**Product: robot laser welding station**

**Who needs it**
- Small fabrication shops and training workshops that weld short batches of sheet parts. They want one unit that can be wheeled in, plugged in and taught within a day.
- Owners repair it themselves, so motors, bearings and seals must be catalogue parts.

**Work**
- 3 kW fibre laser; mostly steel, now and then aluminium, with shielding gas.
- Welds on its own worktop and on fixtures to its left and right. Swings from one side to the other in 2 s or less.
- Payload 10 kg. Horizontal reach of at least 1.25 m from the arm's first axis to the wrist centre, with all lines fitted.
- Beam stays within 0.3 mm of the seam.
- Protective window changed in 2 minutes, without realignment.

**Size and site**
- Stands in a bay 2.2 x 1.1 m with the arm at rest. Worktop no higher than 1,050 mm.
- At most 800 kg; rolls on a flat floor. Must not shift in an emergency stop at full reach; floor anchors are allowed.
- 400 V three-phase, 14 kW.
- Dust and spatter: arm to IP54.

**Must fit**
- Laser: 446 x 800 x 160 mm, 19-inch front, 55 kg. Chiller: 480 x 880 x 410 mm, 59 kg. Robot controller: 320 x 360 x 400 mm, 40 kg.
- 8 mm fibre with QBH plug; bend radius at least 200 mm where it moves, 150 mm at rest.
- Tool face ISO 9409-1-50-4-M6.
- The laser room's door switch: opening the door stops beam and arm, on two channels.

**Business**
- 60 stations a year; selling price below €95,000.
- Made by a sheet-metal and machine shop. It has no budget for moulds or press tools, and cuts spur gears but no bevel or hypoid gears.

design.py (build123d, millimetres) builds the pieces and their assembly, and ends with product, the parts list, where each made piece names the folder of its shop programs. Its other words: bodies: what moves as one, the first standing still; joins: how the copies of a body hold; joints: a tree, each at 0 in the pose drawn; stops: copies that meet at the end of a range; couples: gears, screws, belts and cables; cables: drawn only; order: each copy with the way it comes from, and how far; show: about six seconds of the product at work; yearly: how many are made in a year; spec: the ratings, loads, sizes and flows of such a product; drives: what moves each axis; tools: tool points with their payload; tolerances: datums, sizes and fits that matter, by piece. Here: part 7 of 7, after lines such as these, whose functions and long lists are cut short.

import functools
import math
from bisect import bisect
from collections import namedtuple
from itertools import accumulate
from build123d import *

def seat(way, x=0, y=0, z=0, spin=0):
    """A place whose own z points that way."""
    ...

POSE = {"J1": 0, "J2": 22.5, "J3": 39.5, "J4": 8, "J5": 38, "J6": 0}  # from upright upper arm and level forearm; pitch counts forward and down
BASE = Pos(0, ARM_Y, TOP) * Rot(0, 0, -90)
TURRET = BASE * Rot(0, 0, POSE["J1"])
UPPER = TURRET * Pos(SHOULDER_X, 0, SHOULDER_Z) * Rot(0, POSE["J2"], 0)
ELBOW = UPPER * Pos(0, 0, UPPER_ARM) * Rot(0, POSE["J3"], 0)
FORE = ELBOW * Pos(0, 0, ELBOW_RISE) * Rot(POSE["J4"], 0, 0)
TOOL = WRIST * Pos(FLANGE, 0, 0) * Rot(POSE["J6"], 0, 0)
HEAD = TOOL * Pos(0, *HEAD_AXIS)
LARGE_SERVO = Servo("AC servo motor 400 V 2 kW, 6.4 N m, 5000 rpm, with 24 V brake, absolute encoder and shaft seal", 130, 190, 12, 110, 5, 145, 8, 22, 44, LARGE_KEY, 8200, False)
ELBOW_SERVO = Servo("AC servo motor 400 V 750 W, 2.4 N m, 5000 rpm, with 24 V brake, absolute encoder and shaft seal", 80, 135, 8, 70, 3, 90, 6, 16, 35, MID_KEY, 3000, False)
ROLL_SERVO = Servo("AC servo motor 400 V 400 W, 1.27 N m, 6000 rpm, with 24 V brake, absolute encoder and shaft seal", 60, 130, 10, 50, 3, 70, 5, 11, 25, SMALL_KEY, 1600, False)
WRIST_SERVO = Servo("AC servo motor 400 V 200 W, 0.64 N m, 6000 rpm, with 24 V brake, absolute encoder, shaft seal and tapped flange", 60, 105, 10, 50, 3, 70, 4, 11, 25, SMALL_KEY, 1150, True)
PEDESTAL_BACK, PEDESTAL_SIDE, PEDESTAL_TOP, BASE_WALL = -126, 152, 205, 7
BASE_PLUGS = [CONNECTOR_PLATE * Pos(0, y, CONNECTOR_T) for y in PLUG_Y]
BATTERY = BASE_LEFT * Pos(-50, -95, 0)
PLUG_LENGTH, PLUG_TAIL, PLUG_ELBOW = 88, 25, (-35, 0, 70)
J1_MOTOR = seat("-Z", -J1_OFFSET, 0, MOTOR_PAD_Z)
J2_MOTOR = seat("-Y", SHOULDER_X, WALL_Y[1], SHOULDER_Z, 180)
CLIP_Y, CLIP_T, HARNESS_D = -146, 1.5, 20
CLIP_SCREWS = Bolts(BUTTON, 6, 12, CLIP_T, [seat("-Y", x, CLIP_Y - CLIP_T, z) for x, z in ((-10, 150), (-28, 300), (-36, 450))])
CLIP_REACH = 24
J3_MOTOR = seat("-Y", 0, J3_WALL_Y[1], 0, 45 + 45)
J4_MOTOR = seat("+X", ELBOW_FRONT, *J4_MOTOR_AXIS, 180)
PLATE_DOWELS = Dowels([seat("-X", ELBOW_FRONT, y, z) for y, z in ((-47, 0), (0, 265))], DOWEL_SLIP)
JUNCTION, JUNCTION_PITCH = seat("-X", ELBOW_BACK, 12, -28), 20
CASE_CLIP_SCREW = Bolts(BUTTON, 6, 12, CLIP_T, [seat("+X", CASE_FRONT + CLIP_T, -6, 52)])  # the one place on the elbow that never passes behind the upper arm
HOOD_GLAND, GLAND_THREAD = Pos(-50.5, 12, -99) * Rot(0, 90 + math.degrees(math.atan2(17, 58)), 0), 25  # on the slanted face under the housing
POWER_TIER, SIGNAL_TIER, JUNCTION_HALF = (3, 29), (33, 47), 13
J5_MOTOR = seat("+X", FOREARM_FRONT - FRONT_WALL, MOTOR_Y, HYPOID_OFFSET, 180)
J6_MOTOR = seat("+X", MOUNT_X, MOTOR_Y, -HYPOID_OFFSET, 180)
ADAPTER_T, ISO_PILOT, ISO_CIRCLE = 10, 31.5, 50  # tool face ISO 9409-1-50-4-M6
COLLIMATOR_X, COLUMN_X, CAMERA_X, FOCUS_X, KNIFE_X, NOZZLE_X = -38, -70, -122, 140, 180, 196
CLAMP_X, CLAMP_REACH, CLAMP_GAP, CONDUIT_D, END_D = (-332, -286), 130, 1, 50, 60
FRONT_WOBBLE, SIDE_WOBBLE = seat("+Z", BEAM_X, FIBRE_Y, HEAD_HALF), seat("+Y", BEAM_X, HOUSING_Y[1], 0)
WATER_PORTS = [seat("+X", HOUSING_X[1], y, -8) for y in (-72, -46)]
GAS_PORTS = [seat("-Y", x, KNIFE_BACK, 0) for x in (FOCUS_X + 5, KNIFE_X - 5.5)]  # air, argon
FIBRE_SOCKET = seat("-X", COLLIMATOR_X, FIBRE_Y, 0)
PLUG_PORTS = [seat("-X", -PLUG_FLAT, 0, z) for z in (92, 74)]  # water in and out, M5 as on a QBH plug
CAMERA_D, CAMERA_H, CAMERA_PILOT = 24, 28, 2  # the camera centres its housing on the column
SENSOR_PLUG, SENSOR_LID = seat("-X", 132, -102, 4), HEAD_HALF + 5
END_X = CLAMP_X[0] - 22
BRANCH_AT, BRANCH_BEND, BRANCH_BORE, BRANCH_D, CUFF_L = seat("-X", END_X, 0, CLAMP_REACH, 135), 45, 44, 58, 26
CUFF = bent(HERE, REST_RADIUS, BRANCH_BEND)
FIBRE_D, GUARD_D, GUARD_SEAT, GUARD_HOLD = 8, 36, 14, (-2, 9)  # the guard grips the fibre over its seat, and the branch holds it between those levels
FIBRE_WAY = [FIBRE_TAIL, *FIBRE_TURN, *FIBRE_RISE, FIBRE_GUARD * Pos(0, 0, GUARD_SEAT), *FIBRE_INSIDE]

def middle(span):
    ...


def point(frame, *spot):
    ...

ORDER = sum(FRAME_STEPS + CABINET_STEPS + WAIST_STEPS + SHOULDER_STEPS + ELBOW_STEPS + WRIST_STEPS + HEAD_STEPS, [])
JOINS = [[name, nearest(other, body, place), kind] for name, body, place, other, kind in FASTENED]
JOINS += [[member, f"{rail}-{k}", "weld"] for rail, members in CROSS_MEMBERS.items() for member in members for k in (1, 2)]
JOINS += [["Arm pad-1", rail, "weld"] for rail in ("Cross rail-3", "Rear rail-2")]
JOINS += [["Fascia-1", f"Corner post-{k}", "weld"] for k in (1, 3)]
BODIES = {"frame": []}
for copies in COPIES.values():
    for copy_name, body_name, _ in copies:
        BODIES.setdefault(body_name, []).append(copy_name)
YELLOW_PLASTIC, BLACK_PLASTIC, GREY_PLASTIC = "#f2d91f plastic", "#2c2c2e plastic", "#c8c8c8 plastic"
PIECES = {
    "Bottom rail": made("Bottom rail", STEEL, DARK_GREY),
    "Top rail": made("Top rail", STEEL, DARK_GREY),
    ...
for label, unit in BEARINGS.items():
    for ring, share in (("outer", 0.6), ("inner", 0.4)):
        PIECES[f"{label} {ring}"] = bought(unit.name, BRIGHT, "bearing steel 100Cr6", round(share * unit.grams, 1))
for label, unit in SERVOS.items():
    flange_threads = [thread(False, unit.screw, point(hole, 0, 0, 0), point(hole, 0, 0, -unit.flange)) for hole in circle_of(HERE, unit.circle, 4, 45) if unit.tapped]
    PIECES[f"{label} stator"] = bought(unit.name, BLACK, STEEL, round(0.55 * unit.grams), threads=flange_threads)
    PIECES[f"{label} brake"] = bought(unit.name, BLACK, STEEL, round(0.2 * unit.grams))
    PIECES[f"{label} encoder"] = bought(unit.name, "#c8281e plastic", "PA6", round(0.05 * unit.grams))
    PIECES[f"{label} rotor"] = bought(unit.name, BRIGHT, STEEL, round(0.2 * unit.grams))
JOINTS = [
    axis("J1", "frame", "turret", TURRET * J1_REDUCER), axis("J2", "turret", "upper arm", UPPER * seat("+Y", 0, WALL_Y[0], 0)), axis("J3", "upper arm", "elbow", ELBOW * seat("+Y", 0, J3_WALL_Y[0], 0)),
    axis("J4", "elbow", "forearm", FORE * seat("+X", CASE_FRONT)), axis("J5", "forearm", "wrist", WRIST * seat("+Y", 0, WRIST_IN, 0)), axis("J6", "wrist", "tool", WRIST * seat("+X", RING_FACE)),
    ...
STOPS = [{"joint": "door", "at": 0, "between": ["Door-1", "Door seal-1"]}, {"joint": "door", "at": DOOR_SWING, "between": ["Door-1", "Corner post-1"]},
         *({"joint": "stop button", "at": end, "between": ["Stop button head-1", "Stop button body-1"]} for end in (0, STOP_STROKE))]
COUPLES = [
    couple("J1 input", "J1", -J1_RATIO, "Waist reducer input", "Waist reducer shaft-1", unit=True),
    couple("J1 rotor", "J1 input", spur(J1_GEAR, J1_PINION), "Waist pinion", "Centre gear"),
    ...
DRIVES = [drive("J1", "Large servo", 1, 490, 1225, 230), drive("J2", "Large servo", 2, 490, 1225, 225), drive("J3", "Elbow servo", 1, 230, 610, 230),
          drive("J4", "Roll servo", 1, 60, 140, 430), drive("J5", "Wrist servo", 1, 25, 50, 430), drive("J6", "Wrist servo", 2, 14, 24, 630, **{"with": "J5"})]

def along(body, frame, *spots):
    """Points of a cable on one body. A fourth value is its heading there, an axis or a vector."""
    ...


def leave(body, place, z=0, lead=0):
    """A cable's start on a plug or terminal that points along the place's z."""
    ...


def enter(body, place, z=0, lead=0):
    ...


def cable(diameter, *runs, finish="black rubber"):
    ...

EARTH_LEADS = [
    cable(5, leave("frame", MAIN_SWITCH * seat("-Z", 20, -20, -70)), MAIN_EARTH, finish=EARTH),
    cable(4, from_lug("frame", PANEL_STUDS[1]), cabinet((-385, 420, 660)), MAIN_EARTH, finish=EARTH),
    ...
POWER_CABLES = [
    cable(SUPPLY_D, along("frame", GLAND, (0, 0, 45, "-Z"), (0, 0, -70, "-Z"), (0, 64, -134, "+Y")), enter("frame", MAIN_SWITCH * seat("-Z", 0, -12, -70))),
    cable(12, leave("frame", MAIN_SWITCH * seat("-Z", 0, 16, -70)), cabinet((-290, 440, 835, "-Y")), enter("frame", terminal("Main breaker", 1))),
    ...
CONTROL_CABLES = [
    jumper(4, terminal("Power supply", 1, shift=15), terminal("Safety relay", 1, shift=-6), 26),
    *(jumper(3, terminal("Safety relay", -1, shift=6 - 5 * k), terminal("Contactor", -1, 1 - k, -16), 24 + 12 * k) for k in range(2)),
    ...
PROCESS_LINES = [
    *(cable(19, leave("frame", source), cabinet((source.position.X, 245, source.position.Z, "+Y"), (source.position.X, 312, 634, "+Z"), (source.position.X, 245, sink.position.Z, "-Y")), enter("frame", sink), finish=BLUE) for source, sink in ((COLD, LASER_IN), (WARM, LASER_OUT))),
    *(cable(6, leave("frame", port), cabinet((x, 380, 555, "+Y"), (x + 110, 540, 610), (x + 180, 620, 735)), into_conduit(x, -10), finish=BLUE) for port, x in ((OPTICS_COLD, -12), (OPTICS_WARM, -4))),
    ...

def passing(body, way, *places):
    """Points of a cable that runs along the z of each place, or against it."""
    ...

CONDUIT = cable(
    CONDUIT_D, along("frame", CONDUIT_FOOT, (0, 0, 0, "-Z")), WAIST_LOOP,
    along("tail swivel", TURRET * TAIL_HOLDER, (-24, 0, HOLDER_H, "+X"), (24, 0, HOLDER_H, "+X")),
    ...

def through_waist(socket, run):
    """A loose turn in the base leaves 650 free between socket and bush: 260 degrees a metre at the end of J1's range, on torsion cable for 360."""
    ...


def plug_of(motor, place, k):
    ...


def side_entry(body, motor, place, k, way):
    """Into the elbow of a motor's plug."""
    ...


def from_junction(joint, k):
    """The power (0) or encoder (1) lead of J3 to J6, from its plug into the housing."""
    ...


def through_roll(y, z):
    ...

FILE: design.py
CLIP_EYES = [point(place, -CLIP_REACH, 0, HARNESS_D / 2) for place in CLIP_SCREWS.seats]
# J3's loop has 590 between its clips, and 510 is the longest way round the hub.
HARNESS_WAY = (along("turret", TURRET, (12, -62, 412), (52, -128, 375), (120, -158, 345), (188, -158, 385), (208, -158, 450))
               + along("upper arm", UPPER, *((*eye, (-0.12, 0, 1)) for eye in CLIP_EYES), (-70, -180, 550), (-10, -215, 645), (95, -205, 645))
               + along("elbow", ELBOW * CASE_CLIP_SCREW.seats[0], *((-CLIP_REACH, y, HARNESS_D / 2, "+Y") for y in (-95, 0)))
               + along("elbow", ELBOW, (138, 50, 15), (105, 40, -62), (40, 20, -108)) + enter("elbow", ELBOW * HOOD_GLAND, -12, 40))
ARM_CABLES = [
    cable(4, leave("frame", BASE * BATTERY * seat("-Z"), lead=BASE_WALL + 4), along("frame", BASE, (-50, 0, 110)), enter("frame", BASE * BASE_PLUGS[1] * seat("-Z", -10, 0, -PLUG_TAIL))),
    *(cable(d, through_waist(k, k), along("turret", TURRET, (2, 7 - 14 * k, 490, "+Z")), enter("turret", plug_of(LARGE_SERVO, TURRET * J1_MOTOR, k))) for k, d in enumerate((10, 6))),
    *(cable(d, through_waist(k, 2 + k), along("turret", TURRET, (50, 20 + 8 * k, 390 + 6 * k), (72, 70, 406 + 10 * k), (66, 140, 436 + 10 * k)), side_entry("turret", LARGE_SERVO, TURRET * J2_MOTOR, k, (0.8, 0, -0.6))) for k, d in enumerate((10, 6))),
    # The encoders' cable of J3 to J6 runs in the harness's sleeve, with the power cores.
    *(cable(d, through_waist(k, 4), HARNESS_WAY, enter("elbow", ELBOW * JUNCTION * seat("-X", -JUNCTION_HALF, 0, middle(tier)))) for k, (d, tier) in enumerate(((HARNESS_D - 2, POWER_TIER), (10, SIGNAL_TIER)))),
    *(cable(5 - k, from_junction(3, k), along("elbow", ELBOW, (-48, 42, 24 + 5 * k), (-33, 72, 32 + 3 * k)), side_entry("elbow", ELBOW_SERVO, ELBOW * J3_MOTOR, k, "+Y")) for k in range(2)),
    *(cable(5 - k, from_junction(4, k), along("elbow", ELBOW, (-52, 6 - 5 * k, 26), (-52, -14 - 5 * k, 70)), side_entry("elbow", ROLL_SERVO, ELBOW * J4_MOTOR, k, "-Y")) for k in range(2)),
    *(cable(5 - k, from_junction(5, k), through_roll(-5 + 10 * k, 6), along("forearm", FORE, (220, -38, 24), (270, -70 + 12 * k, 36)), side_entry("forearm", WRIST_SERVO, FORE * J5_MOTOR, k, "-X")) for k in range(2)),
    *(cable(5 - k, from_junction(6, k), through_roll(-5 + 10 * k, -6), along("forearm", FORE, (214, -36, 2)), side_entry("forearm", WRIST_SERVO, FORE * J6_MOTOR, k, (-0.8, 0.6, 0))) for k in range(2)),
]

# The fibre leaves by its branch. The other lines go on through the trumpet in one sleeve, and part beside the camera
SLEEVE_END = (-150, -44, 44, (0.75, -0.2, -0.63))
WATER_IN, WATER_ON = (HEAD * FIBRE_SOCKET * port * Pos(0, 0, 12) for port in PLUG_PORTS)


def head_line(diameter, spots, end, finish="black rubber"):
    return cable(diameter, along("tool", HEAD, SLEEVE_END, *spots), enter("tool", HEAD * end), finish=finish)


def to_water_port(port):
    return along("tool", HEAD, (85, port.position.Y, -46), (112, port.position.Y, -27, "+Z")) + enter("tool", HEAD * port, 12)


BEHIND_HEAD = [(-100, -38, -4), (-55, -36, -30), (0, -52, -36)]
HEAD_LINES = [
    cable(20, along("tool", HEAD * BRANCH_AT * CUFF, (0, 0, 0, "-Z")), along("tool", HEAD, (END_X, 0, CLAMP_REACH, "+X"), (END_X + 95, -2, CLAMP_REACH - 3), SLEEVE_END), finish=GREY_PLASTIC),
    cable(FIBRE_D, passing("tool", "-Z", *(HEAD * place for place in FIBRE_WAY[::-1])), finish=GREY_PLASTIC),
    # The optics' water goes through the fibre plug, then through the mirror housing, and back.
    cable(6, along("tool", HEAD, SLEEVE_END, (-138, -86, 8), (-132, -84, -42)), enter("tool", WATER_IN), finish="white plastic"),
    cable(6, leave("tool", WATER_ON), along("tool", HEAD, (-80, -64, -50), (0, -72, -44)), to_water_port(WATER_PORTS[0]), finish="white plastic"),
    cable(6, along("tool", HEAD, SLEEVE_END, *BEHIND_HEAD), to_water_port(WATER_PORTS[1]), finish="white plastic"),
    *(head_line(6, [*BEHIND_HEAD, (95, -54, -36), (port.position.X - 12, -62, -24)], port * Pos(0, 0, 12), "white plastic") for port in GAS_PORTS),
    head_line(4, [(-112, -42, 12), (COLUMN_X - 20, -28, 0, "+Y")], seat("-Y", COLUMN_X - 20, -CAMERA_D / 2, 0)),
    head_line(4, [(-70, -40, 32)], FRONT_WOBBLE * seat("-X", -22, 18, 16)),
    head_line(4, [BEHIND_HEAD[0], (-50, -4, -30), (-24, 26, -10)], SIDE_WOBBLE * seat("-X", -22, 0, 2)),
    head_line(5, [*BEHIND_HEAD, (70, -96, -24)], SENSOR_PLUG),
]
CABLES = POWER_CABLES + EARTH_LEADS + CONTROL_CABLES + PROCESS_LINES + [CONDUIT] + ARM_CABLES + HEAD_LINES


TAIL_SHARE = -0.55  # of J1's angle, by which the conduit turns the holder on the turret


def move(seconds, *angles, **words):
    return {"move": {**dict(zip(POSE, angles)), "tail swivel": round(TAIL_SHARE * angles[0])}, "seconds": seconds, **words}


SHOW = [move(0.9, 8.3, 1.2, 9.7, 28.6, -19, -67.2), move(0.6, 7, 10.1, -5.3, 20.1, -13.6, -59.3, steady=True), move(0.6, 16.1, 14.5, -12.9, -16.9, -20.6, 24.4),
        move(0.4, 7.9, 12.6, -9.5, -13, -22.5, 12.6, steady=True), move(0.4, -0.6, 12, -8.5, -7.6, -23.1, -1, steady=True), move(0.4, -9.1, 12.8, -9.9, -2.4, -22.4, -14.4, steady=True), move(0.4, -17.2, 14.9, -13.6, 1.4, -20.3, -25.9, steady=True),
        move(1, -86, 5, -20, -25, 5, -30), move(1.5, 86, -5, -15, 20, 0, 30), move(1, 0, 0, 0, 0, 0, 0)]

FLOWS = [{"of": "water", "bar": 4, "in": point(HEAD * WATER_PORTS[0], 0, 0, -8), "out": point(HEAD * WATER_PORTS[1], 0, 0, -8), "bore": 2.5},
         {"of": "water", "bar": 4, "in": point(WATER_IN, 0, 0, -12), "out": point(WATER_ON, 0, 0, -12), "bore": 2.5},
         {"of": "argon", "bar": 2, "in": point(HEAD * GAS_PORTS[1], 0, 0, -8), "out": point(HEAD, NOZZLE_X - 1, 8, 8), "bore": 2.5}]

# The gear plate's dowels lie far apart, so the drawings give their holes a close position.
DOWEL_POSITION = 0.04
TOLERANCES = {
    piece: {"features": [{"at": point(place, 0, 0, 3 * side), "position": DOWEL_POSITION} for place in PLATE_DOWELS.seats]}
    for piece, side in (("Elbow housing", 1), ("Gear plate", -1))
}

product = {
    "name": "Robot laser welding station",
    "yearly": 60,
    "pieces": PIECES,
    "bodies": BODIES,
    "joins": JOINS,
    "joints": JOINTS,
    "stops": STOPS,
    "couples": COUPLES,
    "drives": DRIVES,
    "tolerances": TOLERANCES,
    "tools": [{"on": "Tool adapter-1", "at": point(TOOL, ADAPTER_T, 0, 0), "payload_kg": 10}],
    # Supply rails
    #   400 V 3~ 32 A: gland, main switch, 40 A RCD breaker, then three 20 A breakers.
    #     Breaker 1, then both contactors in series: laser, 14 A.  Breaker 2: controller, 3 A (15 A peak), which stays on.
    #     Breaker 3, terminals (230 V): chiller 10 A; behind a 6 A breaker two fans, 0.1 A each, and the 24 V supply, 1.2 A.
    #     Earth: lug on the backplane and terminals on its rail; frame, door and each panel have a stud and a lead; each motor has a core in its lead.
    #   24 V 10 A, current-limited: safety relay, contactor coils, meters, process board (1.5 A fuse; two valves 0.2 A each, light bar 0.2 A).
    #   560 V DC link in the controller: six amplifiers; J1 and J2 15 A peak, J3 7 A, J4 4 A, J5 and J6 2 A. Plugs bear 25 and 10 A; J1 and J2 have cores of 1.5 mm2, the others 0.75.
    #   24 V 5 A in the controller: six brakes (0.3 to 0.9 A), both galvanometers, camera and seam sensor.  6 V cells: encoder memory.
    # Motors and brakes J1 to J6: amplifiers and brake outputs 1 to 6, power trunk, base socket 1. Encoders: serial inputs 1 to 6, signal trunk, base socket 2.
    #   J1 and J2 have their own leads through the waist; J3 to J6 share the harness up to the junction behind the elbow.
    # Safety relay, all on two channels. Inputs: the stop buttons (fascia, pendant, outside station), the room's door switch, the pendant's enabling switch, the selectors, and the contactors' mirror contacts.
    #   Outputs: the laser's interlock; the controller's safe stop, which brakes by the motors and then takes the torque off; each contactor's coil.
    #   Run: with the door shut, reset and start come from the outside station. Opening the door opens the interlock and stops the arm; laser and controller keep their mains.
    #   Teach: the interlock stays open, and the arm moves at 250 mm/s while the enabling switch is held.  Laser enable off: the interlock stays open, for a dry run.
    #   A stop button also drops both contactors; a welded one blocks the reset. The fascia's selectors are teach or run, laser enable, and reset in teach.
    # The chiller's alarm contact goes to the laser's fault input. Pendant, door switch and outside station: rear sockets.
    # Fibre, water, gas and the head's signal lines run in the conduit, from the cabinet to the head.
    "cables": CABLES,
    "order": ORDER,
    "show": SHOW,
    "spec": {"size": [1950, 900, None], "grams": 670000, "volts": 400, "watts": 14000, "flows": FLOWS},
}
